**Hand-over after the visit: enclosed robotic welding cell**

The customer is a service company. It builds its own welding cells, leases them out, sets them up in clients' workshops and maintains them itself. It wants one enclosed cell, in which a six-axis arm welds steel parts on a two-axis positioner, with an extraction hood and a fume collector. It plans 40 a year, running two shifts.

**Work**
- A part with its fixture weighs up to 750 kg and turns within a 1,400 mm circle. Its centre of mass lies 200 mm above the table face and up to 100 mm off its middle.
- Existing fixtures have a 100 mm pilot and eight M16 screws on a 440 mm circle. Loaders want the table face 800 to 1,000 mm high.
- Tilt at least 120° each way. Round seams run in one pass with 20° of overlap.
- Full load may lower the table by 1 mm at most.
- The arm carries 10 kg, reaches at least 1,250 mm to its wrist, and welds at up to 400 A.

**Fume**
- At least 6,000 m³/h. One person changes filters without tools.

**Site**
- 480 V three-phase, and air at 6 bar.
- Floor space 6.0 x 5.5 m, height 5.0 m. Doors may open into the aisle.
- Parts arrive by truck through a front opening at least 2.3 m wide.
- No lift during installation may exceed 1,000 kg.

**Safety**
- ISO 10218, with guard openings to ISO 13857. The fence is at least 1.8 m high.
- The customer supplies the control cabinet, which includes a safe position monitor to PL d. It stands outside the guard.

**Service and cost**
- Its fitters must be able to buy any motor or gearbox separately and change it on site.
- Build cost should stay under 150,000 dollars, without the control cabinet.

**Design reasoning**

**Where the 750 kg goes**

The load sets the positioner, and the positioner sets the cell, so I start there. The load weighs 7.36 kN. Its centre of mass is 200 mm above the table, so I put the table face 200 mm below the tilt axis. The load then lies on the axis, apart from its 100 mm of eccentricity, and asks 736 N m. With the face on the axis it would ask 7.36 x 0.224 = 1,650 N m. The face comes to 900 mm and the tilt axis to 1,100.

A cradle with a bearing at each end would be lighter, but its second post would stand in front of the table, where the truck comes in. I choose an overhung L-arm. The table axis is 1,000 mm from the tilt drive's seat, which leaves a radius of about 800 mm to the upright for a part that needs 700. The price is paid in the tilt bearings. The load at 1.09 m gives 8.0 kN m. The L-arm, about 340 kg by estimate and taken at 0.6 m, adds 2.0. The reducer's bearing pair is good for 11 kN m, so 10 is close, and eccentricity beyond 100 mm is not allowed.

The tilt has a 4 kW motor on a 171:1 hollow reducer: 19.1 x 171 x 0.82 = 2,680 N m. Even if the whole L-arm hung at its lowest edge, 557 mm below the axis, it would add 1,860 to the load's 736, or 2,600 in all. The table's 2 kW motor at 160:1 gives 836 N m, against 736 with the table upright.

The L-arm is a welded box with 20 mm sides, 6 mm skins and a 40 mm hub. An open bracket would twist under the eccentric load. Sides and skins are S235. The seat plates are S355, and are bored after welding and stress relief, because welding would pull finished seats out of line. The table is 35 mm S355 plate, 520 mm across, which leaves 40 mm outside the fixtures' screw circle.

**The arm stands on the positioner**

An arm on the floor would have its shoulder at 450 mm, half the table's height, and would have to be aligned with the positioner at every client's site. I bolt it on top of the riser that holds the tilt drive. One base, 1,150 x 800 mm with six M20 anchors, then fixes both. The shoulder stands at 1,680 mm. With the tool flange facing down over the table's middle and the wire's tip at table height, the wrist is 1,170 mm out and 250 down from it, or 1,196 mm. The links give 600 + 670 = 1,270, and the 150 mm shoulder offset makes the reach 1,420 from the first axis. Seams on the far side are turned toward the arm.

A complete bought arm would be quicker to design, but its gearboxes would be its maker's own. I build the links round bought servo motors and reducers. With 10 kg held 150 mm past the flange and 100 off its axis, and with link masses still estimated, the axes compare so:

- J1 lifts no weight. Its peak of 1,500 N m turns about 80 kg m², and reaches 210°/s in 0.2 s.
- J2 needs about 580 N m and has 632.
- J3 needs about 200 and has 237.
- J4 needs 31 and has 62.
- J5 needs 31 and has 34.
- J6 needs 10 and has 13.

J2 and J5 have the least to spare, so the links' masses must be weighed on the first arm.

Base and turret are sand-cast iron, where mass does no harm. Upper arm, elbow, forearm and wrist are sand-cast A356 aluminium, because J2 and J3 must lift them. At 40 a year a wooden pattern is affordable and a die is not. Every skin therefore has draft, and every seat has stock for milling. The three nylon covers are printed, which saves three moulds.

J1, J2 and the table use the same type of 2 kW motor, and the table uses J1's reducer size at another ratio. That helps both the cost and the fitters' stock of spares. Each reducer is centred by a pilot and clocked by a diamond pin, and marks on link and case show the zero again after a change.

**Keeping leads and current out of trouble**

J1, J4 and J6 are hollow. Motor leads rise through J1 and are gripped on every link, with slack between grips. The torch cable, 18 mm thick, passes J4 and J6. The tilt's bore takes the table's leads and the weld return. A sprung brush of 30 x 50 mm under the table carries 450 A at 30 A/cm², so the current does not cross the bearings. A laminate insulator keeps it off the wrist.

Two shifts justify a wire drum and a bought torch cleaner. A balancer under the hood carries the wire conduit and the weld lead in a hanging loop.

**Fume**

Suction at the torch would need a hose through the wrist, whose 26 mm bore is already taken. I enclose the cell instead, under a curtained hood of 4,260 x 3,090 mm. Its frame is one aluminium extrusion. Eight lengths make 20.9 m a cell, or 835 m a year, enough for a die that gives ledge, screw flange and curtain fin in one section. The roof is folded steel pans.

I size the fan for 6,900 m³/h, or 1.92 m³/s. The two 250 mm branches run at 20 m/s, and so does the 355 mm main. Against 2,500 Pa the air takes 4.8 kW, so the fan has 7.5. Four cartridges hold 120 m², which the air passes at about 1 m/min. A slotted baffle and a shield keep sparks off the first one.

Screwed-in filters would need a spanner. Here each cartridge slides in on a lowered seat, and a jack with a star knob presses it up against its gasket. The door has two star knobs. Dust falls into a drum on castors.

**Guarding an arm that is longer than its cell**

With its torch the arm reaches 1,950 mm from J1, and the fence stands 1,390 mm to each side. A fence far enough out would not fit the floor. The position monitor therefore keeps the arm 200 mm inside the guard and 850 mm from the gap under the fence, stopping distance included. J1 also has a hard stop at ±182°, with a floating pawl that leaves it a whole turn. J2 and J3 have none and depend on the monitor. ISO 10218-1 allows that at PL d with category 3; the brief names only PL d, so the customer must still confirm the category.

The mesh has slots of at most 19.2 mm, under the 20 that ISO 13857 allows at 120 mm from a hazard. It runs up to 2,700 mm, at the gate too, where reaching over asks for no distance. A fence of 2,020 would satisfy the brief's 1.8 m, but only soft curtains would close the way above it, and reaching over would ask for up to 600 mm where the arm may come within 200. The 120 mm gap under the fence lets the cables through and asks for 850 mm to the nearest moving part, which is why the monitor has that second limit. The torch cleaner lies over 1,000 mm from the gap, so the arm still gets to it. A light curtain closes the front. The gate has a locking switch.

**Putting it up**

The riser is anchored first, then the L-arm is bolted on through a window in its upright, then the table and the arm. Fence and floor cables follow. The hood is built with its legs on the floor, lifted over the fence and screwed to the posts. Collector and ducts come last, joined by clamp bands. Motors come out by their flange screws, once the link is propped, because its brake goes with the motor. To change the tilt reducer, the L-arm must hang from a hoist; for the table's reducer the table must, for J1's or J2's the arm, and for J3's the elbow with feeder and forearm.

**Check against the brief**

- 750 kg: met by torque, 736 of the table's 836 N m and at most 2,600 of the tilt's 2,680. Not shown for the tilt's bearings: 10 of 11 kN m is too close on estimated masses, so the L-arm must be weighed and the bearings' rating and life confirmed, or a larger reducer taken. The table's bearings see 7.36 x 0.27 = 2.0 kN m when it is tilted by 90°; to be confirmed with the reducer's supplier.
- Part circle: met, about 1,600 mm.
- Fixture fit and table height: met, with a 100 mm pilot, eight M16 on 440 mm, and the face at 900 mm.
- Tilt and overlap: met, ±135°, and 480° of turn.
- Table sinking by 1 mm: to be tested; I estimate 0.8.
- Arm payload: open until the links are weighed, as J2 and J5 have under a tenth to spare; if the links come out heavier, J2's motor or J5's reducer must grow. Reach: met, 1,420 mm.
- 400 A: met; power source and torch are rated at 450 A. Their duty cycle at 400 A is to be confirmed by the makers.
- Air flow: to be tested; the fan is sized for 6,900 m³/h.
- Filters without tools: met, by hand knobs; a cartridge weighs 9 kg.
- Supply: met; fan and power source take 480 V, and valves and torch cleaner 6 bar.
- Space: met, 5.25 x 4.72 m and 4.47 m high, with doors closed.
- Front opening: met, 2,580 mm between the post feet.
- Lifts: met by estimate; the riser with its drive is heaviest, at about 570 kg.
- Fence: met, 2,700 mm. Guard openings: met in the mesh; met above the fence, where reaching over 2,700 mm asks for no distance; met at the 120 mm gap under it, which asks for 850 mm to the nearest moving part. The monitor is set to keep the arm that far from the gap. The load stays about 960 away: the gap lies 1,690 from the tilt axis, and the corners of a load 400 mm high swing at 730.
- ISO 10218: to be tested, with stopping distances measured on the first cell. Two sums are due before release: the load's stopping time, as it turns 780 mm behind the light curtain, and J1's hard stop, whose dog has one M12 screw against 540 J.
- Control cabinet outside the guard: met; the pallet behind the fence keeps about 980 x 1,060 mm for it beside the power source, which the customer must check against its cabinet.
- Separate drives: met for the motors, whose shafts are cut to length, except J5's, whose 38 mm must be matched to a maker's, as 60 mm motors usually have 30; to be tested for the reducers, whose bolt circles must still be matched to a maker's. Change on site: met for the motors; to be tested for the reducers, of which those of tilt, table and J1 to J3 need a hoist under the hood.
- Cost: not costed; all parts must be priced against the 150,000 dollars before release. Shared drives, sand castings, printed covers and plain sheet work serve it.

design.py (build123d, millimetres) builds the pieces and their assembly, and ends with product, the parts list, where each made piece names the folder of its shop programs. Its other words: bodies: what moves as one, the first standing still; joins: how the copies of a body hold; joints: a tree, each at 0 in the pose drawn; flexible: thin and springy; stops: copies that meet at the end of a range; couples: gears, screws, belts and cables; followers: pushed along until they touch; cables: drawn only; order: each copy with the way it comes from, and how far; show: about six seconds of the product at work; stands: false if it is held, hung or bolted down; mounted: what a wall, door or bench holds; pushed: stays until it is moved on; carries: the load of its use; yearly: how many are made in a year; spec: the ratings, loads, sizes and flows of such a product; drives: what moves each axis; tools: tool points with their payload. Part 1 of 7:

FILE: design.py
"""Enclosed robotic welding cell: fence, extraction hood, fume collector, two-axis positioner and six-axis arm."""
import math
from bisect import bisect
from collections import namedtuple
from contextlib import contextmanager
from functools import cache
from itertools import accumulate

from build123d import *

# The origin is on the floor between the entry posts, and the cell lies toward -x.

# ---- ISO metric threads: pitch, clearance hole, head of the cap screw
THREADS = {3: (0.5, 3.4, 5.5), 4: (0.7, 4.5, 7), 5: (0.8, 5.5, 8.5), 6: (1, 6.6, 10), 8: (1.25, 9, 13), 10: (1.5, 11, 16), 12: (1.75, 13.5, 18), 16: (2, 17.5, 24)}
RIVET_NUTS = {6: (9, 13, 1.5, 14, 6.5), 8: (11, 16, 1.5, 16.5, 8)}  # hole, head, its height, depth, thread
NUT_HOLE, NUT_H, WASHER_T = RIVET_NUTS[6][0], RIVET_NUTS[6][2], 1.6
TAPPING = {4.2: (3.2, 4.5), 4.8: (3.7, 5.5), 6.3: (4.9, 7)}  # pilot and clearance holes of tapping screws
FLANGE_BOLT, FLANGE_BOLT_HEAD = (10, 25), (22.3, 1.5, 15, 9.2)  # DIN 6921: the flange and its edge, across flats, height
SUNK_HEAD = 2.24  # of an ISO 10642 screw, in diameters
EDGE_BREAK = 0.3  # every metal blank is brushed to this after cutting; it is drawn where long edges lie open, and left off the rest
WELD_BOSS = (16, 20)  # tapped M6, and welded on a wall that must stay tight

# ---- Spring lock washer M6 and crimp ring terminal for 4 to 6 mm2
SPRING_WASHER_OD = 11.8  # outer diameter, greatest
SPRING_WASHER_S = 1.6  # thickness, pressed flat
SPRING_WASHER_B = 2.5  # width of the section
RING_TERMINAL_HOLE = 6.4  # hole in the ring
RING_TERMINAL_B = 12  # ring's outer diameter
RING_TERMINAL_T = 1  # ring thickness
RING_TERMINAL_F = 13  # from the stud's axis to the sleeve
RING_TERMINAL_H = 13.5  # sleeve length
RING_TERMINAL_BARREL = 5.6  # barrel's outer diameter; its bore is BARREL - 2 T
RING_TERMINAL_BARRELL = 6.2  # barrel length
RING_TERMINAL_SLEEVE = 6.7  # sleeve diameter before crimping

# ---- Fence
FENCE_Y = 1390
FENCE_BOTTOM, FENCE_MIDDLE, FENCE_UPPER, FENCE_TOP = 120, 1095, 2010, 2700  # ISO 13857 asks for no distance behind a fence of 2700; middle and upper are rails
POST, POST_WALL, POST_Z = 50, 3, 80
POST_XS = (-1070, -2115, -3160)
REAR_X, REAR_BAYS = -3930, 4
ENTRY, ENTRY_TOP = 100, 2700
ENTRY_FOOT, ENTRY_CAP = (116, 200, 8), 4
TOE_REACH, TOE_WIDTH, TOE_HIGH = 78, 34, 12
SPIGOT_TOP, FOOT_SCREW_ZS = 190, (98, 166)  # 300 N at 1,500 high pull 5 kN on one of the two bolts
SPIGOT, SPIGOT_R, SPIGOT_AT = 42, 4, (0, -1)  # enters the tube's least bore, 42.9, and lies against its screwed wall, opposite the weld bead
FRAME, FRAME_WALL = 20, 1.5
PANEL_SCREW_ZS = (300, 1030, 1750, 2430)
WIRE, MESH_PITCH = 3, (22, 75)  # slots under 20 wide, which ISO 13857 allows at 120 from a hazard
FENCE_CURTAIN_T, TIE_Z = 1, 2676
HINGE_D, HINGE_L, HINGE_PIN, HINGE_FLANK, HINGE_ZS = 16, 100, 9, 6, (450, 2330)  # gate in the far rear bay
GATE_GAP, GATE_STOP, LOCK_Z, LOCK_SCREWS = 17, (25, 4), 1300, (24, 100)
LOCK_PLATE, TONGUE_U, TONGUE_SCREWS, GATE_KNOB_U = (80, 70, 6), 45, ((0, -19), (0, 19)), 80  # u is from the gate's free edge
BAYS = {"Side": POST_XS[0] - POST_XS[1] - POST, "End": POST_XS[2] - REAR_X - POST, "Rear": 2 * FENCE_Y // REAR_BAYS - POST}
PANELS = {**{kind: bay - 2 * NUT_H for kind, bay in BAYS.items()}, "Gate": BAYS["End"] - HINGE_D - GATE_GAP}
SIGNS = {"Sign": (520, 310, -630, 1545), "Name": (340, 60, -400, 1910), "Reset": (70, 100, -1230, 1285)}  # width, height, x, z
BEAM_ZS, STATION_ZS, LAMP_Z = (200, 1800), (1070, 1560), 1650
BEAM_SCREWS, STATION_SCREWS = [(0, BEAM_ZS[0] + 20), (0, BEAM_ZS[1] - 20)], [(0, STATION_ZS[0] + 15), (0, STATION_ZS[1] - 15)]
SIGN_T, RESET_T = 3, 6
BUTTON_BOX, BOX_SCREWS, STOP_BOX_Z = (60, 90, 36), ((0, -35), (0, 35)), 1500  # the pre-reset box and the gate's emergency stop, both inside the cell
CLIPS_D = {"Cable clip": 35, "Harness clip": 28, "Lead clip": 18}  # each is the size of the bundle or conduit that it grips
CLIP_WALL, CLIP_W, CLIP_LEG, CLIP_ARM, CLIP_NUT, PACK_CLIP_ZS = 2.8, 15, 2, 9.5, (10, 5), (500, 1900)

# ---- Hood
HOOD_XS, HOOD_Y, HOOD_TOP = (-4010, -2045, 250), 1545, 3680
MODULES = {"Rear": HOOD_XS[1] - HOOD_XS[0], "Front": HOOD_XS[2] - HOOD_XS[1]}
PROFILE_W, PROFILE_H, PROFILE_T = 125, 165, 3
LEDGE_Z, LEDGE_W, SOLE_W, SOLE_T = -62, 30, 90, 5  # inside of the profile
FIN_U, FIN_H, FIN_SCREW_Z = 30, 40, -187
LEG, LEG_Z, LEG_SCREW_ZS = 40, 2510, (2540, 2660)
GUSSET_T, GUSSET_U, GUSSET_SCREW_U, GUSSET_SCREWS = 6, (36, 190, 330), 65, (100, 300)
JOINT_BOLT_YS, JOINT_BOLT_Z = (-1000, 0, 1000), -112
PAN_T, PAN_RIB, PAN_SCREW_YS = 1.5, 60, (-1263, -951, -600, -280, 280, 600, 951, 1263)
PAN_WIDTHS = {"narrow": 312, "middle": 918, "wide": 984}
PAN_ROW = ("narrow", "narrow", "middle", "narrow", "wide")
CURTAIN_T, CURTAIN_SIDE_Z, CURTAIN_END_Z, CURTAIN_SLIT, STRIP = 1, 1870, 1630, 80, (30, 3)
CURTAIN_FLAPS, CURTAIN_HEAD, CURTAIN_PITCH = 10, 150, 300  # strips of an end curtain, the uncut band above them, and the screws' pitch
DEFLECTOR = (600, 520, 90, 30)  # length, width, drop, flange

# ---- Ducts
MAIN_D, HEADER_D, BRANCH_D, DUCT_T, BAND, LIP = 355, 305, 250, 1, (24, 0.8), 4  # clamp-together duct, with a rolled lip at each end
HEADER_X, HEADER_Z = -2210, 4285
PORT_X, PORT_YS = -940, {"middle": -490, "wide": 750}
COLLAR_D, COLLAR_T, COLLAR_PCD, COLLAR_TOP = 420, 2, 380, 3835
SEAM_YS = (-1887, -1370, -1097, -673, 30)
STUBS = {MAIN_D: 420, HEADER_D: 545}
DOWNPIPE_ZS, CAP_DEPTH, ELBOW_CUFF = (2320, 2610), 25, 15
SADDLE_YS, SADDLE_T, SADDLE_FOOT, SADDLE_SCREW = (-885, -60), 3, (230, 40), (60, 22)  # carry the header on the hood's middle profiles

# ---- Collector, about its own middle
COLLECTOR_X, COLLECTOR_Y = -1405, -2780
CABINET_W, CABINET_D, CABINET_ZS, CABINET_T, CASING_T = 1060, 540, (1140, 2380), 3, 2
STAND_SEAM, STAND_FLANGE, STAND_WINDOW, STAND_SPARE_HOLES = 600, 100, (330, 850, 1110), (500, (195, 240))
CORNER_T, CORNER_HOLES = 8, ((30, 70), (70, 30))  # a plate is welded into each corner of the legs, at the floor and on both sides of the seam
STAND_RAIL_ZS, FORK_SLOT = (650, 820), (150, 44, 325)
DOOR_XS, DOOR_ZS, DOOR_DEEP, DOOR_LAP, GASKET_T, GASKET_SET = (-530, 400), (1150, 2260), 27, 40, 10, 7
DOOR_OPEN = 127  # where its edge meets the cabinet
DOOR_FRAME, DOOR_FRAME_AT = (30, 5), (445, 2275)  # raised bars beside and above the door
KNOB_X, KNOB_ZS, KNOB_HOLE, KNOB_STUD = -505, (1250, 2100), 11, 50
INLET_X, INLET_ZS = -1005, (1240, 1780, 2180)
HOPPER_TOP, HOPPER_OUTLET, HOPPER_Z = (860, 440), 300, 690
DRUM_D, DRUM_ZS, DRUM_T, CASTOR_R, CASTOR_H, CASTOR_ANGLES = 460, (40, 550), 1.5, 360, 100, (7, 127, 247)
DRUM_HOOP, DRUM_HOOP_ZS = (20, 3), (160, 370)
CASTOR_ARM, DRUM_RIM, DRUM_GASKET = (40, 6), (440, 3), (4, 3)  # the rim's bore and thickness; the gasket free and squeezed
NECK_L, SLEEVE_ZS, SLEEVE_T, SLEEVE_CLIP = 50, (565, 675), 1.5, 18  # the sleeve lets the lid lift off the drum
TUBE_SHEET_Z, TUBE_SHEET_T = 2140, 6
# Four oval cartridges, each with 360 pleats 50 deep, hold 120 m2: the air passes them at 1 m a minute
CARTRIDGE, CARTRIDGE_L, PLEAT, CARTRIDGE_PITCH = (190, 450), 850, 50, 220
CARTRIDGE_TOP, CARTRIDGE_SEAL = (218, 520, 6), (20, 15, 10)  # the top plate finds its place between walls, shield and neighbours; the gasket's width, and its height free and squeezed
# Each cartridge slides in on a lowered seat. A jack under its middle lifts it by 25 until the knob's hub meets the nut, and squeezes the gasket by a third with 650 N
JACK, JACK_POINT, JACK_NUT, JACK_BEAM, JACK_SEAT, JACK_T = (12, 40), (8, 4), (19, 10), (160, 50), (190, 174, 55), 5
BAFFLE, BAFFLE_ZS, BAFFLE_SLOT, BAFFLE_PITCH = (490, 40), (1340, 2120), (45, 740), 100  # spark trap: its slots stand between those of the wall
DROP_SLOT, SHIELD_LIP = (510, 1244, 1300), 30  # what the trap knocks down slides through the wall and down a chute into the hopper; a shield keeps the air off the first cartridge
TANK_D, TANK_L, TANK_Z, TANK_LUG = 130, 950, 2280, 300
FAN_BOX_X, FAN_BOX_D, FAN_BOX_TOP, FAN_BOX_LIP = 540, 670, 3000, 40
FAN_WALL_X, FAN_FRAME, FAN_FRAME_WALL, FAN_FRAME_LAP, FAN_RIB_XS = 552, 25, 2, 20, (-160, 180)  # the stack laps the fan wall and is welded to it; a frame of tube backs the cover
FAN_LID, FAN_LID_T, FAN_LID_LAP, FAN_LID_SCREWS, LID_GASKET = (860, 630), 3, 36, (6, 4), (3, 2)
STACK_X, STACK_TOP, STACK_RIM = 810, 3385, 15
FAN_Z, FAN_PLATE_D, FAN_PCD, FAN_SCREWS, FAN_MOTOR = 2660, 510, 486, 8, ((400, 10), (230, 45), (130, 110))
FAN_WHEEL_D, FAN_OUTLET, FAN_BACK, FAN_BLADES, FAN_RING_T = 450, 120, -60, 7, 8  # 6,900 m3/h against 2,500 Pa
FAN_BLADE = ((147, 0), (181, -41), (223, -77))  # radius and angle; it trails, from 15 degrees at the eye to 20 at the rim
FAN_EYE, BELL_R, BELL_CUFF, BELL_T, BELL_PCD, EYE_GAP, EYE_LAP = 280, 35, 10, 1.5, 378, 2, 8  # the inlet ring, and how it enters the wheel
CONTROL_BOX, BOX_DOOR, BOX_BEZEL = (150, 290, 1660, 1985), 25, 30
# The control box's leads leave by glands in its far side. The fan's runs in steel conduit up the outside, to the motor's terminal box
BOX_GLANDS = {"fan": (32, 1900, 30, 28), "valves": (90, 1950, 17, 18), "earth": (90, 1790, 17, 18)}  # from the wall, height, diameter, length
TERMINAL_BOX, CONDUIT_CLIPS, CONDUIT_Z = (160, 90, 55), ((CABINET_W / 2, 240, 2020), (CABINET_W / 2, 240, 2180), (STACK_X, 300, 2480)), 2315
VALVE_GLAND, GLAND_NUT, CABINET_EARTH = (100, 2300), (15, 2.8), (200, 1690)  # in the wall above the tube sheet; on the wall's outside

# ---- Pallet behind the fence
PALLET_XS, PALLET_Y, PALLET_H, PALLET_T = (-5000, -4020), 915, 130, 5
SOURCE_AT = (-4560, -330)  # the controller's cabinet stands beside the power source and is left out
WIRE_DRUM_AT, PACK_Z, BALANCER_Y = (-3630, -1060), 3300, -580  # the drum stands in the cell's corner, and its conduit joins the weld pack at the balancer
BIGHT_Y, BIGHT_Z = 260, 1600  # past the saddle the weld pack hangs in a bight down to this height
WELD_STUDS, WELD_STUD_X, SOURCE_SOCKET, DRUM_OUTLET_Z = ((-90, 110), (90, 110)), 340, (130, 260), 760

# ---- Drives
# Their screws are class 12.9, set with thread locker, which also seals the threads that open into a grease space; so are those of the fan and the pulleys.
Motor = namedtuple("Motor", "name watts torque size pilot pcd m flange body brake encoder shaft reach grams")
SERVO_100 = Motor("100 W", 100, 0.32, 40, 30, 46, 3, 5, 50, 28, 22, 8, 12, 700)
SERVO_200 = Motor("200 W", 200, 0.64, 60, 50, 70, 5, 7, 46, 30, 22, 12, 38, 1300)
SERVO_400 = Motor("400 W", 400, 1.27, 60, 50, 70, 5, 7, 70, 32, 24, 14, 18, 1700)
SERVO_750 = Motor("750 W", 750, 2.39, 80, 70, 90, 6, 8, 85, 36, 26, 19, 26, 3200)
SERVO_2K = Motor("2 kW", 2000, 6.37, 100, 95, 115, 8, 10, 125, 40, 35, 19, 24, 6500)
SERVO_4K = Motor("4 kW", 4000, 19.1, 180, 114.3, 200, 12, 16, 180, 60, 40, 35, 24, 22000)
KEYS = {8: (2, 1), 12: (4, 1.8), 14: (5, 2.3), 19: (6, 2.8), 35: (10, 3.3)}  # DIN 6885, by shaft: the key's width, and the keyway's depth in the hub
PINIONS = {8: (14, 3), 14: (24, 4), 19: (31, 5), 35: (53, 8)}  # by shaft: the pinion's diameter, and the screw that holds it on the shaft's end
Gear = namedtuple("Gear", "name kind ratio rated od pilot depth wall back flange pcd m n out high out_pcd out_m out_n bore offset motor grams bearing mark")
SWING = Gear("Swing", "hollow cycloidal", 120, 980, 250, 205, 40, 15, 18, 16, 228, 8, 8, 170, 46, 130, 10, 8, 60, 82, SERVO_2K, 17000, (150, 190, 20), 162)
SHOULDER = Gear("Shoulder", "cycloidal", 121, 780, 210, 172, 40, 15, 18, 16, 192, 8, 8, 145, 42, 110, 10, 12, 0, 0, SERVO_2K, 12000, (130, 160, 15), 86)
ELBOW = Gear("Elbow", "cycloidal", 121, 410, 165, 135, 32, 12, 16, 13, 151, 6, 8, 112, 34, 84, 8, 8, 0, 0, SERVO_750, 6000, (100, 125, 13), 70)
ROLL = Gear("Roll", "hollow cycloidal", 60, 98, 160, 134, 30, 12, 14, 10, 148, 5, 8, 108, 32, 68, 6, 6, 46, 53, SERVO_400, 4400, (100, 125, 13), 66)
BEND = Gear("Bend", "strain wave", 80, 34, 90, 70, 20, 0, 9, 7, 80, 3, 6, 54, 20, 40, 4, 6, 0, 0, SERVO_200, 900, (50, 61, 5), 38)
TWIST = Gear("Twist", "hollow planetary", 50, 14, 108, 88, 16, 8, 9, 6, 98, 4, 6, 63, 34, 50, 6, 4, 26, 36, SERVO_100, 1100, (60, 76, 8), 48)  # its carrier is the flange ISO 9409-1-50-4-M6
TILT = Gear("Tilt", "hollow cycloidal", 171, 4900, 330, 280, 45, 15, 24, 26, 305, 12, 8, 236, 60, 180, 16, 8, 50, 110, SERVO_4K, 57000, (210, 266, 26), 190)
TURN = SWING._replace(name="Turn", ratio=160, mark=150)  # 750 kg, 100 off centre on the upright table, ask 736 N m
PILOT_DEEP, FIT, LEAD_IN = 3, 0.04, 0.5  # recess that centres a link on its carrier, its play and its chamfer
KEY_PLAY, PINION_WAY, MARK = 0.02, 3, (2, 0.5)  # of a hub on its shaft; room round a pinion in the wall; width and depth of a zero mark
PINS = {4: 5, 6: 8, 8: 10}  # the diamond pins that clock each reducer's case and carrier: a shank's diameter and length
PIN_HEADS = {4: (5, 4), 6: (8, 6), 8: (10, 8)}  # and its head's, whose shoulder is pressed down on the face
PIN_TIGHT, PIN_PLAY = 0.02, 0.3  # a pin's p6 shank in its H7 hole, and the room over its head
PIN_LAND, PIN_WAIST = 1 / 8, 0.7  # of its head, in diameters: it gives way by 0.13 toward the pilot and away from it
FACE_CORD, FACE_GROOVE, RING_LEAD_IN = 2.5, (3.4, 1), 1  # an O-ring on a face stands in its groove and a gap of 1, squeezed by 20%
TUBE_WALL, TUBE_ROOM, TUBE_SEAL, GREASE_PLUG, GREASE_ANGLES = 1.5, 5.5, (11, 3, 9), (6, 8), (45, 225)  # a hollow reducer's centre tube and its seal; the ports to fill and drain
LIP_SET = 0.15  # a shaft seal's lip is stretched over its shaft by this share of its section
PULLEY_TEETH, BELT_PITCH, BELT_TEETH, BELT_W = 24, 5, 132, 9  # HTD 5M
BELT_SET, MOTOR_PLATE_T = 1.75, 5  # the bend motor slides so far each way to set the belt, and clamps against a nut plate

# ---- Riser and positioner
ARM_X, RISER_TOP = -2800, 1230
RISER_XS, RISER_Y, RISER_T, RISER_SEAT_T = (-3020, -2480), 200, 12, 30
RISER_BASE, RISER_TOE_X, RISER_HATCH = ((-3250, -2100), 400, 25), -3200, (260, 860, 1216)
TILT_Z, TILT_PLATE = 1100, 400
TABLE_X, TABLE_Z, TABLE_D, TABLE_T, TABLE_BORE = -1480, 900, 520, 35, 100
TABLE_PCD, TABLE_HOLES = 440, 8  # M16 fixture threads
CRADLE_Y, CRADLE_T, CRADLE_HUB_T, CRADLE_SKIN = 200, 20, 40, 6
CRADLE_TOP, CRADLE_KNEE, CRADLE_DECK = (-2380, 1290), (-2280, 880), (-2235, 800)
CRADLE_NOSE, CRADLE_KEEL = (-1345, 765), (-1500, 545)
TABLE_SEAT_X, BRUSH_R = -1635, 185
WELD_LAND, SEAT_GAP = 15, 2  # the sides stand so far past a seat plate, for its fillet welds; its gap to deck and keel
HUB_ZS = (760, 1284)  # the hub reaches down through the L-arm's neck; 750 kg move the table by 0.8 at most
HUB_WINDOW, HUB_CLIP_Z, RISER_CLIP_Z = 230, 965, 780  # the way to the carrier's screws; clips at both ends of the leads that pass the tilt axis
CLEANER_X, CLEANER_Y, CLEANER_Z, CLEANER_SCREWS = -2500, -750, 800, ((-33, -77), (33, 77))

# ---- Arm, 1420 reach
SHOULDER_X, SHOULDER_Z, UPPER_ARM_L, ELBOW_RISE, FOREARM_L, FLANGE_X = 150, 450, 600, 200, 640, 100
LEAN_BACK, FOREARM_DOWN, WRIST_DOWN = 45, 25, 65
STOCK, TOOLING, DOWEL = 3, 6.6, 8  # on machined faces of castings; holes that hold a piece on the mill; dowels
ARM_FOOT, ARM_FOOT_T, ARM_BOLTS, BASE_TOP, BASE_DECK = 360, 24, 300, 140, 120
ARM_DOWELS, DOWEL_DEEP, FOOT_PIN = ((90, 160), (-90, -160)), 16, 6  # a round dowel, and a diamond pin whose head is as wide
# J1's hard stop floats, so that the axis has a whole turn: the turret's dog pushes a pawl over, until this lies against a cheek of its yoke 2 degrees past the controller's 180
STOP_R, STOP_ANGLES, STOP_THREAD, DOG, DOG_SCREW, J1_STOP = 140, (-45, -15, 15, 45), (10, 16), (24, 20, 12), (40, 7), 182  # the dog's screw has a low head
STOP_PLATE_T, YOKE, YOKE_XS, PAWL, PAWL_X, PAWL_SCREW, PAWL_WASHER = 12, (124, 20), (158, 245), (87, 24, 25), 215, (12, 30, 10, 16), (20, 13, 2)
PANEL_X, PANEL_Z, PANEL_T, PANEL_SIZE, PANEL_WINDOW, PANEL_SCREWS = -162, 76, 3, (208, 92), (176, 72, 11), (194, 78)
BOARD, BOARD_HOLES, BOARD_V, BOARD_T, STANDOFF_H = (160, 22), (152, 14), -23, 2.4, 12
BOARD_CHANNELS, BOARD_INLET, BOARD_OUTLET = range(-60, 61, 24), (-5, -5), (6, -5)  # the plugs stand so far from their channel's middle
BRAKE_VOLTS, BRAKE_AMPS, BRAKE_FUSE = 24, 1, 2  # the tilt's brake is the largest: at 26.4 V it loads its fuse to 55%, where 75% is the limit in the warm riser
SOCKET_AT, SOCKET_D, SOCKET_THREAD, SOCKET_PINS, SOCKET_NUT_T = (62, 12), 32, 8, 2, 5  # for the encoders
POWER_AT, POWER_FLANGE, POWER_CUTOUT, POWER_HOLES, POWER_BACK = (-28, 12), (113, 43, 4), (82, 35), (103, 32), 20  # rectangular connector of size 16 B
TURRET_Z = BASE_TOP - PILOT_DEEP + SWING.high
UPPER_ARM_Y = -100
HUB_FLOOR, HUBS = 20, {"Shoulder": (SHOULDER, 0, 134, 88), "Elbow": (ELBOW, UPPER_ARM_L, 104, 80)}  # gear, x, recess, rim
ROLL_X, ELBOW_BACK, ELBOW_POCKET = 30, -70, (100, 104, 240, 16)  # width, from, to, corner
SHELF_Z, SHELF_X, SHELF_W, SHELF_T, SHELF_SCREWS = 106, -400, 140, 6, (28, 75)
FEEDER_XS, FEEDER_W, FEEDER_H = (-400, -170), 150, 180
FOREARM_D, FOREARM_BORE, FOREARM_ROOT_T, FOREARM_MOUTH = 104, 90, 14, 490
SIDE_YS, SIDE_R, BEND_MOTOR_X, CHIN_TOP = (66, 84), 52, 385, -55
LEAD_WAY, LEAD_WAY_D, CHIN_BLISTER = (305, -8), 36, (-20, -108, (-38, -100))  # cored way for the bend motor's plugs, and the cover's floor, end and sides there
COVER_T, BELT_COVER_H, CHIN_L, CHIN_BOSS_R = 3, 28, 106, 43
CHEEK_Y, CHEEK_R, WRIST_R, INSULATOR_T, INSULATOR_D, INSULATOR_FLOOR, INSULATOR_SINK = 36, 33, 55, 20, 90, 9, 13
TORCH_L, TORCH_BEND, TORCH_TURN = 410, 22, -90
TORCH_PCD, TORCH_FLANGE, TORCH_SPIGOT, TORCH_PIN, INSERT = 72, 8, 5, (4, 22.5), (5, 8, 10)  # the pin's diameter and angle; the inserts' threads and length
# Lofted skins: place along, from and to across, from and to high, fullness, parting
TURRET_ROWS = [(200, 22, 108, -50, 50, 4, 0), (260, 32, 160, -50, 50, 4, 0), (330, 37, 215, -50, 50, 4, 0), (400, 38, 252, -50, 50, 5, 0), (445, 38, 262, -50, 50, 5, 0), (562, 38, 262, -50, 50, 5, 0)]
TURRET_POCKET = [(72, 270, 18), (126, 270, 18), (166, 318, 18), (72, 318, 18)]
UPPER_ARM_ROWS = [(-98, -98, 98, 4, 84, 4, 42), (8, -98, 98, 4, 84, 4, 42), (130, -60, 96, 4, 82, 3.5, 42), (300, -30, 92, 4, 78, 3.2, 42), (460, -46, 82, 4, 76, 3.5, 42), (592, -78, 78, 4, 76, 4, 42), (678, -78, 78, 4, 76, 4, 42)]
UPPER_ARM_WALL = 8
HOLDER_BOSS, HOLDER_BOSS_D, HOLDER_SCREWS = (300, 45), 52, ((300, 32), (300, 58))
HOLDER_L, HOLDER_Y, HOLDER_Z, HOLDER_CLIP_XS = 80, 126, 52, (272, 328)  # two clips grip the harness on the upper arm
SHELF_CLIP_X, SHELF_CLIP_YS, FOREARM_CLIP = -130, (-45, 45), (230, -38, 40)  # two on the elbow, and one on a pad of this length in the forearm
TIE_POST, TIE_POST_AT, LEAD_TIE = (6, 13, 36), (45, -77), (4.8, 1.3)  # the twist motor's leads are tied to a post on its cover
WRIST_COVER_T, WRIST_COVER_SCREWS, WRIST_MOTOR_FACE = 2, ((24, -31), (24, 34)), (6, 80)
ELBOW_ROWS = [(-90, -90, 90, -58, 50, 5, 0), (6, -90, 90, -58, 50, 5, 0), (70, -78, 62, -60, 56, 5, 0), (130, -76, 30, -76, 76, 5, 0), (194, -76, 24, -88, 88, 5, 0), (288, -76, 24, -88, 88, 5, 0)]

# ---- Worked out
HOOD_UNDER = HOOD_TOP - PROFILE_H
PAN_Z = HOOD_TOP + LEDGE_Z
ROOT2 = math.sqrt(2)
LATERAL_YS = {MAIN_D: PORT_YS["middle"] - PORT_X + HEADER_X, HEADER_D: PORT_YS["wide"] - PORT_X + HEADER_X}
LATERAL_SPANS = {MAIN_D: SEAM_YS[0:2], HEADER_D: SEAM_YS[3:5]}
ELBOW_R = {MAIN_D: round(1.5 * MAIN_D + 0.1), BRANCH_D: 1.5 * BRANCH_D}
ELBOW_TAIL = {MAIN_D: 0, BRANCH_D: HEADER_Z - ELBOW_R[BRANCH_D] - COLLAR_TOP}
BRANCH_L = (PORT_X - HEADER_X) * ROOT2 - ELBOW_R[BRANCH_D]
PIPES = {
    "Collar neck": (BRANCH_D, COLLAR_TOP - PAN_Z - PAN_T - COLLAR_T),
    "Near branch pipe": (BRANCH_D, BRANCH_L - STUBS[MAIN_D]),
    "Far branch pipe": (BRANCH_D, BRANCH_L - STUBS[HEADER_D]),
    "Header pipe": (HEADER_D, SEAM_YS[3] - SEAM_YS[2]),
    "Main pipe": (MAIN_D, SEAM_YS[0] - COLLECTOR_Y - ELBOW_R[MAIN_D]),
    "Downpipe": (MAIN_D, HEADER_Z - ELBOW_R[MAIN_D] - DOWNPIPE_ZS[1]),
    "Make-up pipe": (MAIN_D, DOWNPIPE_ZS[1] - DOWNPIPE_ZS[0]),
    "Inlet neck": (MAIN_D, DOWNPIPE_ZS[0] - INLET_ZS[2]),
}
DRUM_RIM_Z = DRUM_ZS[1] - CASING_T - DRUM_GASKET[1] - DRUM_RIM[1]
DRUM_SHELL = DRUM_RIM_Z - DRUM_ZS[0] - CASING_T
DRUM_HOOP_D = DRUM_D + 2 * DRUM_HOOP[1]
SHIELD_X = CABINET_W / 2 - CABINET_T - 4 * CARTRIDGE_PITCH
CARTRIDGE_XS, CARTRIDGE_Z = [SHIELD_X + (k + 0.5) * CARTRIDGE_PITCH for k in range(4)], TUBE_SHEET_Z - CARTRIDGE_SEAL[2]
JACK_Z, JACK_STROKE = CARTRIDGE_Z - CARTRIDGE_L - JACK_T - JACK[1], JACK[1] - JACK_NUT[1] - JACK_T
JACK_BEAM_Z = JACK_Z + JACK_NUT[1] + JACK_T
CHUTE = (CABINET_W - HOPPER_TOP[0] + 10) / 2 - CABINET_T, DROP_SLOT[1] - CABINET_ZS[0] - 2 * CABINET_T  # its run and its drop
CLIP_RISES, CLIP_REACHES = ({clip: d / 2 + more for clip, d in CLIPS_D.items()} for more in (CLIP_WALL, CLIP_ARM))
CLIP_RISE, CLIP_REACH = CLIP_RISES["Cable clip"], CLIP_REACHES["Cable clip"]
CRADLE_X = RISER_XS[1] + TILT.high - PILOT_DEEP
TABLE_SEAT_Z = TABLE_Z - TABLE_T + PILOT_DEEP - TURN.high
FOREARM_X = ROLL_X + ROLL.high
BELT_SPAN = (BELT_TEETH - PULLEY_TEETH) * BELT_PITCH / 2
BEND_MOTOR_Z = -math.sqrt(BELT_SPAN**2 - (FOREARM_L - BEND_MOTOR_X) ** 2)
PULLEY_D = PULLEY_TEETH * BELT_PITCH / math.pi - 1.14
TWIST_X = FLANGE_X - TWIST.high
DOG_AT_STOP = Vector(PAWL_X, 0) + Vector(polar(STOP_R, J1_STOP))  # from the dog to the pawl's pivot
PAWL_SWING = math.degrees(math.asin((DOG[0] + PAWL[1]) / 2 / DOG_AT_STOP.length) - math.atan2(DOG_AT_STOP.Y, DOG_AT_STOP.X))

# ======== Features that many pieces share; they act on the BuildPart that is open

LOW = (Align.CENTER, Align.CENTER, Align.MIN)
CUT, KEEP = Mode.SUBTRACT, Mode.INTERSECT
CENTRE = ((0, 0),)
SCREW_LENGTHS = (6, 8, 10, 12, 16, 20, 25, 30, 35, 40, 45, 50, 55, 60, 65, 70)
FRONT, SIDE = Plane.XZ, Plane.YZ  # x, z and depth -y; y, z and depth x


def polar(r, angle):
    return r * math.cos(math.radians(angle)), r * math.sin(math.radians(angle))


def circle_of(d, n, start=None, centre=(0, 0)):
    start = 180 / n if start is None else start
    return [(centre[0] + x, centre[1] + y) for x, y in (polar(d / 2, start + 360 * k / n) for k in range(n))]


def corners(w, h, centre=(0, 0)):
    return [(centre[0] + a * w / 2, centre[1] + b * h / 2) for a in (-1, 1) for b in (-1, 1)]


def spread(a, b, n):
    return [a + (b - a) * k / (n - 1) for k in range(n)]


def block(xs, ys, zs, mode=Mode.ADD):
    with Locations((min(xs), min(ys), min(zs))):
        Box(*(abs(b - a) for a, b in (xs, ys, zs)), align=Align.MIN, mode=mode)


def disc(d, zs, at=CENTRE, on=Plane.XY, mode=Mode.ADD):
    with Locations(*[on.location * Pos(x, y, min(zs)) for x, y in at]):
        Cylinder(d / 2, abs(zs[1] - zs[0]), align=LOW, mode=mode)


def bore(d, zs, at=CENTRE, on=Plane.XY):
    disc(d, zs, at, on, CUT)


def turned(points, on=Plane.XY, at=(0, 0), mode=Mode.ADD):
    """Revolves the closed profile (radius, height) about the plane's normal."""
    face = Face(Wire.make_polygon([(r, 0, z) for r, z in points]))
    add(Solid.revolve(face, 360, Axis.Z).moved(on.location * Pos(*at)), mode=mode)


def boss(d, zs, at=(0, 0), on=Plane.XY, mode=Mode.ADD):
    """A cast boss or hollow, d across at zs[1], with 2 degrees of draft back to zs[0]."""
    turned([(0, zs[0]), (d / 2 + abs(zs[1] - zs[0]) * math.tan(math.radians(2)), zs[0]), (d / 2, zs[1]), (0, zs[1])], on, at, mode)


def slab(sketch, zs, on=Plane.XY, mode=Mode.ADD, taper=0):
    extrude(on.offset(zs[0]) * sketch, amount=abs(zs[1] - zs[0]), dir=on.z_dir * (1 if zs[1] > zs[0] else -1), taper=taper, mode=mode)


def outline(points, radius=0):
    area = sum(a[0] * b[1] - a[1] * b[0] for a, b in zip(points, [*points[1:], points[0]]))
    with BuildSketch(mode=Mode.PRIVATE) as s:
        Polygon(*(points if area > 0 else points[::-1]), align=None)
        if radius:
            fillet(s.vertices(), radius)
    return s.sketch


def oblong(w, h, radius=0, at=CENTRE):
    with BuildSketch(mode=Mode.PRIVATE) as s:
        with Locations(*at):
            RectangleRounded(w, h, radius) if radius else Rectangle(w, h)
    return s.sketch


def hexagon(flats):
    return outline(circle_of(flats / math.cos(math.radians(30)), 6, 0))


def hull(*circles):
    """The outline of a band laid round circles (x, y, r), given anticlockwise."""
    ways = [math.atan2(b[1] - a[1], b[0] - a[0]) - math.acos((a[2] - b[2]) / math.dist(a[:2], b[:2])) for a, b in zip(circles, [*circles[1:], circles[0]])]
    rim = lambda c, way: (c[0] + c[2] * math.cos(way), c[1] + c[2] * math.sin(way))
    with BuildSketch(mode=Mode.PRIVATE) as s:
        with BuildLine():
            for k, c in enumerate(circles):
                came, goes = ways[k - 1], ways[k]
                ThreePointArc(rim(c, came), rim(c, came + (goes - came) % math.tau / 2), rim(c, goes))
                Line(rim(c, goes), rim(circles[(k + 1) % len(circles)], goes))
        make_face()
    return s.sketch


def bent(points, t, radius=0):
    """The section of sheet whose middle runs through the points, bent to the radius or to its least."""
    radius = radius or (t if t < 5 else 1.5 * t)
    p = [Vector(*q) for q in points]
    normals = [Vector(a.Y - b.Y, b.X - a.X).normalized() for a, b in zip(p, p[1:])]
    mitres = [normals[0], *((a + b) / (1 + a.dot(b)) for a, b in zip(normals, normals[1:])), normals[-1]]
    left, right = ([q + m * (side * t / 2) for q, m in zip(p, mitres)] for side in (1, -1))
    with BuildSketch(mode=Mode.PRIVATE) as s:
        add(outline([(q.X, q.Y) for q in right + left[::-1]]))
        for k in range(1, len(p) - 1):
            inner, outer = (left, right) if normals[k - 1].cross(normals[k]).Z > 0 else (right, left)
            fillet(s.vertices().sort_by_distance(inner[k])[0], radius)
            fillet(s.vertices().sort_by_distance(outer[k])[0], radius + t)
    return s.sketch


def tray(l, w, t, ends=(0, 0), sides=(0, 0), radius=0):
    """Sheet l by w over all, lying on z = 0, with flanges of these heights folded up at -x, +x and at -y, +y."""
    def section(size, highs):
        half = lambda way, high: [(way * (size - t) / 2, high), (way * (size - t) / 2, t / 2)] if high else [(way * size / 2, t / 2)]
        return bent(half(-1, highs[0]) + half(1, highs[1])[::-1], t, radius)

    flat = lambda size, highs: [way * (size / 2 - (2 if t < 5 else 2.5) * t * bool(high)) for way, high in zip((-1, 1), highs)]
    if any(ends):
        slab(section(l, ends), [-y for y in flat(w, sides)], FRONT)
    if any(sides):
        slab(section(w, sides), flat(l, ends), SIDE)


def brushed(piece, t):
    """The piece of sheet t thick, with its outline and windows chamfered on both faces. Screw holes stay as they are."""
    with BuildPart() as p:
        add(piece)
        cut = [face for face in p.faces() if face.area < 0.51 * t * sum(edge.length for edge in face.edges())]
        skin = {edge for face in p.faces() if face not in cut for edge in face.edges()}
        chamfer([edge for face in cut for edge in face.edges() if edge in skin and (not edge.is_closed or edge.length > 100)], EDGE_BREAK)
    return p.part


def square_tube(size, wall, zs):
    slab(oblong(size, size, 1.5 * wall), zs)
    slab(oblong(size - 2 * wall, size - 2 * wall, 0.5 * wall), zs, mode=CUT)


def clear(m):
    return THREADS[m][1]


def tapped(m, deep, at, on=Plane.XY):
    """Blind threads below the plane, drilled three pitches deeper."""
    pitch = THREADS[m][0]
    bore(m, (0, -deep), at, on)
    bore(round(m - pitch + 0.01, 1), (0, -deep - 3 * pitch), at, on)


def pinned(d, deep, at, on=Plane.XY):
    """Blind H7 holes below the plane, drilled 2 deeper."""
    bore(d, (0, -deep), at, on)
    bore(d - 0.2, (0, -deep - 2), at, on)


def pin_socket(d, at, on=Plane.XY):
    """The blind H7 hole above the plane that takes a diamond pin's head, and keeps the pin from working out."""
    wide, high = PIN_HEADS[d]
    bore(wide, (0, high + PIN_PLAY), at, on)


def countersunk(m, deep, at, on=Plane.XY, below=0):
    """Clearance holes down from the plane, for ISO 10642 heads that lie so far below it."""
    r = SUNK_HEAD * m / 2 + below
    for q in at:
        turned([(0, 0), (r, 0), (clear(m) / 2, clear(m) / 2 - r), (clear(m) / 2, -deep), (0, -deep)], on, q, CUT)


def centring(d, deep, on=Plane.XY, at=(0, 0), lead=LEAD_IN):
    """A pilot bore below the plane, with its lead-in."""
    turned([(0, 0), (d / 2 + lead, 0), (d / 2, -lead), (d / 2, -deep), (0, -deep)], on, at, CUT)


def screw_length(m, through, into=1.6):
    """The stock length that goes about `into` diameters into its thread."""
    return min(SCREW_LENGTHS, key=lambda l: abs(l - through - into * m))


def thread_for(m, through):
    """The depth of thread that such a screw needs."""
    return screw_length(m, through) - through + 2 * THREADS[m][0]


def case_screw(g):
    """Goes 1.75 diameters or more into the housing, as cast aluminium asks."""
    return min(l for l in SCREW_LENGTHS if l >= g.flange + 1.75 * g.m)


def case_thread(g):
    return case_screw(g) - g.flange + 2 * THREADS[g.m][0]


def clock_pin(m, pcd):
    """The diamond pin on a circle of screws: its shank's diameter and length, and its place."""
    d = max(d for d in PINS if d <= max(m, 4))
    return d, PINS[d], [(pcd / 2, 0)]


def case_holes(g):
    return circle_of(g.pcd, g.n)


def carrier_holes(g):
    return circle_of(g.out_pcd, g.out_n)


def motor_holes(motor, centre=(0, 0)):
    return circle_of(motor.pcd, 4, centre=centre)


def behind(on, depth):
    """The plane that far below, looking the other way."""
    return Plane(on.origin - on.z_dir * depth, on.x_dir, -on.z_dir)


def case_seat(g, on, deep):
    """The pilot bore, threads and pin hole for the case of reducer g, below the plane."""
    d, shank, at = clock_pin(g.m, g.pcd)
    centring(g.pilot, deep, on, lead=RING_LEAD_IN if g.wall else LEAD_IN)
    tapped(g.m, case_thread(g), case_holes(g), on)
    pinned(d, shank + 1, at, on)


def gear_seat(g, on):
    """A housing's seat for reducer g below the plane, with the seat for its motor on the far side of the wall."""
    back, motor = behind(on, g.depth + g.wall), g.motor
    case_seat(g, on, g.depth)
    centring(motor.pilot, PILOT_DEEP + 1, back, (g.offset, 0))
    bore(pinion_size(g) + PINION_WAY, (0, -g.wall), [(g.offset, 0)], back)
    tapped(motor.m, g.wall + 2 * THREADS[motor.m][0], motor_holes(motor, (g.offset, 0)), back)
    if g.bore:
        bore(g.bore, (STOCK, -g.wall), on=back)


def carrier_seat(g, on, wall, through=False):
    """A link's seat on the carrier of g, whose face lies in the plane; the link lies above it. Opposite the pin is its zero mark."""
    face, (d, shank, at) = behind(on, PILOT_DEEP), clock_pin(g.out_m, g.out_pcd)
    centring(g.out, PILOT_DEEP, face)
    bore(clear(g.out_m), (0, wall), carrier_holes(g), on)
    bore(d, (0, wall), at, on) if through else pinned(d, shank + 1, at, behind(on, 0))
    slab(hull((-g.mark, 0, MARK[0] / 2), (MARK[0] - g.out / 2, 0, MARK[0] / 2)), (0, -MARK[1]), face, CUT)
    if g.bore:
        bore(g.bore, (0, wall + STOCK), on=on)


def drafted(us, reach, length, on):
    """Keeps what lies between two faces that lean together by 1.2 degrees on both sides of the parting v = 0."""
    lean = reach * math.tan(math.radians(1.2))
    slab(outline([(us[0], 0), (us[0] + lean, -reach), (us[1] - lean, -reach), (us[1], 0), (us[1] - lean, reach), (us[0] + lean, reach)]), (-length, length), on, KEEP)


def loft_section(x, y0, y1, z0, z1, n, mid, slope):
    """A superellipse across x, whose halves lean in from the parting by the draft."""
    y, half, edges = (y0 + y1) / 2, (y1 - y0) / 2, []
    for high in (z1 - mid, z0 - mid):
        lean = min(slope * abs(high), 0.6 * half)
        turns = [k * math.pi / 400 for k in range(401)]
        rise = [abs(math.sin(t)) ** (2 / n) if 0 < k < 400 else 0 for k, t in enumerate(turns)]
        fine = [Vector(x, y + (half - lean * r) * math.copysign(abs(math.cos(t)) ** (2 / n), math.cos(t)), mid + high * r) for t, r in zip(turns, rise)]
        run = [0, *accumulate((b - a).length for a, b in zip(fine, fine[1:]))]
        spots = [(bisect(run, s := run[-1] * k / 12) - 1, s) for k in range(1, 12)]
        points = [fine[0], *(fine[i] + (fine[i + 1] - fine[i]) * ((s - run[i]) / (run[i + 1] - run[i])) for i, s in spots), fine[-1]]
        ways = [Vector(0, -lean, way * high).normalized() * (run[-1] / 12) for way in (1, -1)]
        edges.append(Edge.make_spline(points, ways, parameters=list(range(13)), scale=False))
    return Wire(edges)


def barrel_rows(row, depth, about):
    """Rows that close an end as a barrel about "y" or "z"."""
    x, y0, y1, z0, z1, n, mid = row
    y, out = (y0 + y1) / 2, []
    for f in (0.12, 0.2, 0.3, 0.4, 0.5, 0.6, 0.7, 0.8, 0.87, 0.93, 0.97, 0.99, 1):
        fy, fz = (1, f) if about == "y" else (f, 1 - (1 - f) ** 4 * 1.3)
        out.append((x + depth * (1 - math.sqrt(1 - f * f)), y + (y0 - y) * fy, y + (y1 - y) * fy, mid + (z0 - mid) * fz, mid + (z1 - mid) * fz, n, mid))
    return out


def even_rows(rows):
    """Rows at even steps, on curves that pass through the given ones and never overshoot them."""
    steps = [math.hypot(b[0] - a[0], max(abs(v - u) for u, v in zip(a[1:5], b[1:5]))) for a, b in zip(rows, rows[1:])]
    rates = [[(v - u) / h for u, v in zip(a, b)] for a, b, h in zip(rows, rows[1:], steps)]
    slopes = [rates[0], *([2 * p * q / (p + q) if p * q > 0 else 0 for p, q in zip(a, b)] for a, b in zip(rates, rates[1:])), rates[-1]]
    out, count = [], min(max(round(sum(steps) / 15), 20), 40)
    for i in range(count):
        s, k = i * sum(steps) / (count - 1), 0
        while k < len(steps) - 1 and s > steps[k]:
            s, k = s - steps[k], k + 1
        t, h = s / steps[k], steps[k]
        out.append([(1 + 2 * t) * (1 - t) ** 2 * a + t * (1 - t) ** 2 * h * p + t * t * (3 - 2 * t) * b + t * t * (t - 1) * h * q for a, b, p, q in zip(rows[k], rows[k + 1], slopes[k], slopes[k + 1])])
    return out


def lofted(rows, start=None, end=None, at=Plane.XY):
    """A smooth solid with 1.5 degrees of draft through the rows; start and end are (radius, axis) of a barrel."""
    rows = (barrel_rows(rows[0], *start) if start else rows[:1]) + rows[1:-1] + (barrel_rows(rows[-1], -end[0], end[1])[::-1] if end else rows[-1:])
    rows = even_rows(rows)
    near = [(rows[max(k - 1, 0)], rows[min(k + 1, len(rows) - 1)]) for k in range(len(rows))]
    steep = [min(math.hypot(1, max(abs(b[1] - a[1]), abs(b[2] - a[2])) / (b[0] - a[0])), 4) for a, b in near]
    return Solid.make_loft([at * loft_section(*r, math.tan(math.radians(1.5)) * s) for r, s in zip(rows, steep)])


# ======== Standard parts


def make_cap_screw(m, length, high=0):  # ISO 4762, or DIN 7984 with a low head
    r, high = THREADS[m][2] / 2, high or m
    with BuildPart() as p:
        turned([(0, -length), (m / 2 - 0.4, -length), (m / 2, 0.4 - length), (m / 2, 0), (r, 0), (r, high - 0.1 * m), (r - 0.1 * m, high), (0, high)])
        slab(outline(circle_of(0.92 * m, 6)), (high, 0.45 * high), mode=CUT)
    return p.part


def make_sunk_screw(m, length):  # ISO 10642
    r = SUNK_HEAD * m / 2
    with BuildPart() as p:
        turned([(0, -length), (0.4 * m, -length), (m / 2, 0.1 * m - length), (m / 2, m / 2 - r), (r, 0), (0, 0)])
        slab(outline(circle_of(0.72 * m, 6)), (0, -0.44 * m), mode=CUT)
    return p.part


def make_flange_bolt():  # DIN 6921
    (m, length), (flange, edge, flats, high) = FLANGE_BOLT, FLANGE_BOLT_HEAD
    with BuildPart() as p:
        turned([(0, -length), (m / 2 - 1, -length), (m / 2, 1.5 - length), (m / 2, 0), (flange / 2, 0), (flange / 2, edge), (flats / 2 - 1, 2 * edge), (0, 2 * edge)])
        slab(hexagon(flats), (edge, high))
    return p.part


def make_shoulder_screw():  # ISO 7379; its shoulder stands on z = 0
    d, length, m, threaded = PAWL_SCREW
    with BuildPart() as p:
        disc(m, (-threaded, 0))
        disc(d - 0.02, (0, length))
        disc(1.5 * d, (length, length + 8))
        slab(hexagon(6), (length + 8, length + 3), mode=CUT)
    return p.part


def make_nut(m, flats, high):  # a weld nut, or a gland's lock nut
    with BuildPart() as p:
        slab(hexagon(flats), (0, high))
        bore(m, (0, high))
    return p.part


def make_cable_gland():  # M12 x 1.5
    with BuildPart() as p:
        turned([(0, -8), (6, -8), (6, 5.5), (8.4, 5.5), (8.4, 16), (6, 22), (0, 22)])
        slab(hexagon(15), (0, 3.5))
        bore(6.4, (-8, 22))
    return p.part


def make_tapping_screw(d, length):  # pan head
    with BuildPart() as p:
        turned([(0, -length), (0.1 * d, -length), (d / 2, 0.8 * d - length), (d / 2, 0), (0.95 * d, 0), (0.95 * d, 0.45 * d), (0.63 * d, 0.83 * d), (0, 0.83 * d)])
        slab(outline(circle_of(0.8 * d, 6)), (0.83 * d, 0.4 * d), mode=CUT)
    return p.part


def make_set_screw():  # ISO 4026 M4 x 10
    with BuildPart() as p:
        turned([(0, -10), (1.25, -10), (2, -9.25), (2, 0), (0, 0)])
        slab(outline(circle_of(2.3, 6)), (0, -2.5), mode=CUT)
    return p.part


def make_dowel_pin(d, length):  # ISO 2338
    with BuildPart() as p:
        disc(d, (0, length))
        chamfer(p.edges().filter_by(GeomType.CIRCLE), d / 10)
    return p.part


def make_diamond_pin(d):  # its shank lies below z = 0; its head bears by two lands, at +y and -y, and is relieved along x
    (wide, high), shank, lead = PIN_HEADS[d], (d + PIN_TIGHT) / 2, d / 8
    head, land, waist = (wide - FIT) / 2, PIN_LAND * wide / 2, PIN_WAIST * wide / 2
    tip = math.sqrt(head**2 - land**2) * waist / (waist - land)
    with BuildPart() as p:
        turned([(0, -PINS[d]), (shank - lead, -PINS[d]), (shank, lead - PINS[d]), (shank, 0), (head, 0), (head, high - 2 * lead), (head - lead, high), (0, high)])
        slab(oblong(2 * wide, 2 * wide) - outline([(waist, 0), (0, tip), (-waist, 0), (0, -tip)]), (0, high), mode=CUT)
    return p.part


def make_sleeve(outer, inner, length):  # a spacer, or a threaded insert
    with BuildPart() as p:
        disc(outer, (0, length))
        bore(inner, (0, length))
    return p.part


def make_o_ring(d, cord):  # d is through the middle of its cord
    with BuildPart() as p:
        Torus(d / 2, cord / 2)
    return p.part


def make_lock_nut(m):  # ISO 7040
    across, high, ring = {8: (15, 6.8, 9.2), 10: (18.5, 8.4, 11.4)}[m]
    with BuildPart() as p:
        slab(outline(circle_of(across, 6, 0)), (0, high))
        turned([(0, high), (0.41 * across, high), (0.35 * across, ring), (0, ring)])
        bore(m, (0, ring))
    return p.part


def make_grommet(hole, t):  # the panel lies from z = 0 to t
    rim, way = hole / 2 + 1.5, 0.42 * hole
    with BuildPart() as p:
        turned([(way, -2), (rim - 1, -2), (rim, 0), (hole / 2, 0), (hole / 2, t), (rim, t), (rim - 1, t + 2), (way, t + 2)])
    return p.part

def make_cable_clip(clip, nut=False):  # rubber-lined P-clip; its screw stands on the origin, and the bundle runs along y; band and lining are drawn as one
    rise, reach = CLIP_RISES[clip], CLIP_REACHES[clip]
    with BuildPart() as p:
        disc(2 * rise, (-CLIP_W / 2, CLIP_W / 2), [(-reach, rise)], FRONT)
        block((-reach, CLIP_W / 2), (-CLIP_W / 2, CLIP_W / 2), (0, CLIP_LEG))
        bore(CLIPS_D[clip], (-CLIP_W, CLIP_W), [(-reach, rise)], FRONT)
        if nut:
            disc(CLIP_NUT[0], (CLIP_LEG, CLIP_LEG + CLIP_NUT[1]))
            bore(6, (CLIP_LEG, CLIP_LEG + CLIP_NUT[1]))
        bore(clear(6), (0, CLIP_LEG))
    return p.part


def make_washer():  # ISO 7089 M6
    with BuildPart() as p:
        disc(12, (0, WASHER_T))
        bore(6.4, (0, WASHER_T))
    return p.part


def make_spring_washer_washer():
    with BuildPart() as washer:
        Cylinder(SPRING_WASHER_OD / 2, SPRING_WASHER_S, align=(Align.CENTER, Align.CENTER, Align.MIN))
        Cylinder(SPRING_WASHER_OD / 2 - SPRING_WASHER_B, 3 * SPRING_WASHER_S, mode=Mode.SUBTRACT)
        with Locations(Location((SPRING_WASHER_OD / 2, 0, SPRING_WASHER_S / 2), (30, 0, 0))):  # the slanting split
            Box(SPRING_WASHER_OD / 2, 0.12 * SPRING_WASHER_B + 0.1, 4 * SPRING_WASHER_S, mode=Mode.SUBTRACT)
    return washer.part


def make_ring_terminal_terminal():
    with BuildPart() as terminal:
        with BuildSketch():
            Circle(RING_TERMINAL_B / 2)
            with Locations((RING_TERMINAL_F / 2 - 0.1, 0)):
                Rectangle(RING_TERMINAL_F - 0.2, 0.85 * RING_TERMINAL_BARREL)  # the neck, which runs into the barrel
            Circle(RING_TERMINAL_HOLE / 2, mode=Mode.SUBTRACT)
        extrude(amount=RING_TERMINAL_T)
        with BuildSketch(Plane.YZ.offset(RING_TERMINAL_F - 0.8)):
            with Locations((0, RING_TERMINAL_BARREL / 2)):
                Circle(RING_TERMINAL_BARREL / 2)
                Circle(RING_TERMINAL_BARREL / 2 - RING_TERMINAL_T, mode=Mode.SUBTRACT)
        extrude(amount=RING_TERMINAL_BARRELL)
    return terminal.part


def make_ring_terminal_sleeve():
    with BuildPart() as sleeve:
        with BuildSketch(Plane.YZ.offset(RING_TERMINAL_F)):
            with Locations((0, RING_TERMINAL_BARREL / 2)):
                Circle(RING_TERMINAL_SLEEVE / 2)
                Circle(RING_TERMINAL_BARREL / 2 + 0.03, mode=Mode.SUBTRACT)
        extrude(amount=RING_TERMINAL_H)
        fillet(sleeve.edges().filter_by(GeomType.CIRCLE).group_by(Axis.X)[-1].sort_by(SortBy.RADIUS)[-1], 0.2)
    return sleeve.part


def make_rivet_nut(m):  # its head lies on z = 0; drawn at full length, without the collar that folds behind the sheet
    hole, head, high, deep, threaded = RIVET_NUTS[m]
    with BuildPart() as p:
        turned([(m / 2, -deep), (hole / 2, -deep), (hole / 2, 0), (head / 2, 0), (head / 2, high), (hole / 2 - 1, high), (hole / 2 - 1, threaded - deep), (m / 2, threaded - deep)])
    return p.part


def make_hinge_half(side):  # weld-on bullet hinge, with its weld flank toward +x; -1 is the lower half, with the pin
    with BuildPart() as p:
        disc(HINGE_D, (0, side * HINGE_L / 2))
        fillet(p.edges().filter_by(GeomType.CIRCLE).sort_by(Axis.Z)[-1 if side > 0 else 0], 0.36 * HINGE_D)
        block((0, HINGE_D / 2), (-HINGE_FLANK / 2, HINGE_FLANK / 2), (0, side * (HINGE_L - HINGE_D) / 2))
        disc(HINGE_PIN, (0, 36)) if side < 0 else bore(HINGE_PIN + 0.1, (0, 37))
    return p.part


# ======== Fence. A post's or panel's outside is -y, and z is the height above the floor


def make_fence_post(kind):
    with BuildPart() as p:
        square_tube(POST, POST_WALL, (POST_Z, FENCE_TOP))
        panel = [(0, z) for z in PANEL_SCREW_ZS]
        if kind != "Hinge":
            bore(NUT_HOLE, (0, -POST if kind == "Lock" else POST), panel, SIDE)
        if kind in ("Fence", "Hood", "Pack"):
            bore(NUT_HOLE, (0, -POST), panel, SIDE)
        inside = {"Corner": panel, "Hinge": panel, "Pack": [(0, z) for z in PACK_CLIP_ZS], "Lock": [*corners(*LOCK_SCREWS, (0, LOCK_Z)), *((u, STOP_BOX_Z + v) for u, v in BOX_SCREWS)]}
        if kind in inside:  # for the rear fence, the weld pack's clips, or the gate's lock and stop box
            bore(NUT_HOLE, (0, -POST), inside[kind], FRONT)
        bore(clear(FLANGE_BOLT[0]), (0, POST), [(0, z) for z in FOOT_SCREW_ZS], FRONT)
        if kind in ("Hood", "Corner", "Hinge"):
            bore(clear(6), (0, POST), [(0, z) for z in LEG_SCREW_ZS], FRONT)
    return p.part


@cache
def post_foot_casting():
    with BuildPart() as p:
        for angle in (90, 210, 330):
            toe = Plane.XY.rotated((0, 0, angle))
            slab(hull((0, 0, 30), (TOE_REACH, 0, TOE_WIDTH / 2)), (0, TOE_HIGH), toe, taper=3)
            with BuildPart(mode=Mode.PRIVATE) as rib:
                slab(outline([(0, 0), (TOE_REACH - 10, 0), (TOE_REACH - 14, TOE_HIGH + 4), (24, POST_Z - 6), (0, POST_Z - 6)]), (-8, 8), FRONT)
                slab(outline([(-7, 0), (7, 0), (4, POST_Z), (-4, POST_Z)]), (-1, TOE_REACH), SIDE, KEEP)
            add(rib.part.moved(toe.location))
        slab(oblong(POST + 5, POST + 5, 9), (0, POST_Z + 2), taper=1.5)
        slab(oblong(POST + 0.5, POST + 0.5, 7.5), (POST_Z, SPIGOT_TOP - 10), taper=1)
        slab(oblong(POST - 3.2, POST - 3.2, 6), (SPIGOT_TOP - 10, SPIGOT_TOP), taper=22)  # lead-in
    return p.part


def anchor_holes():
    return circle_of(2 * TOE_REACH, 3, 90)


def make_post_foot():
    with BuildPart() as p:
        add(post_foot_casting())
        slab(oblong(2 * POST, 2 * POST) - oblong(SPIGOT, SPIGOT, SPIGOT_R, [SPIGOT_AT]), (POST_Z, SPIGOT_TOP), mode=CUT)
        bore(11, (0, TOE_HIGH), anchor_holes())  # M10 floor anchors
        tapped(*FLANGE_BOLT, [(0, z) for z in FOOT_SCREW_ZS], FRONT.offset(POST / 2 - POST_WALL))
    return p.part
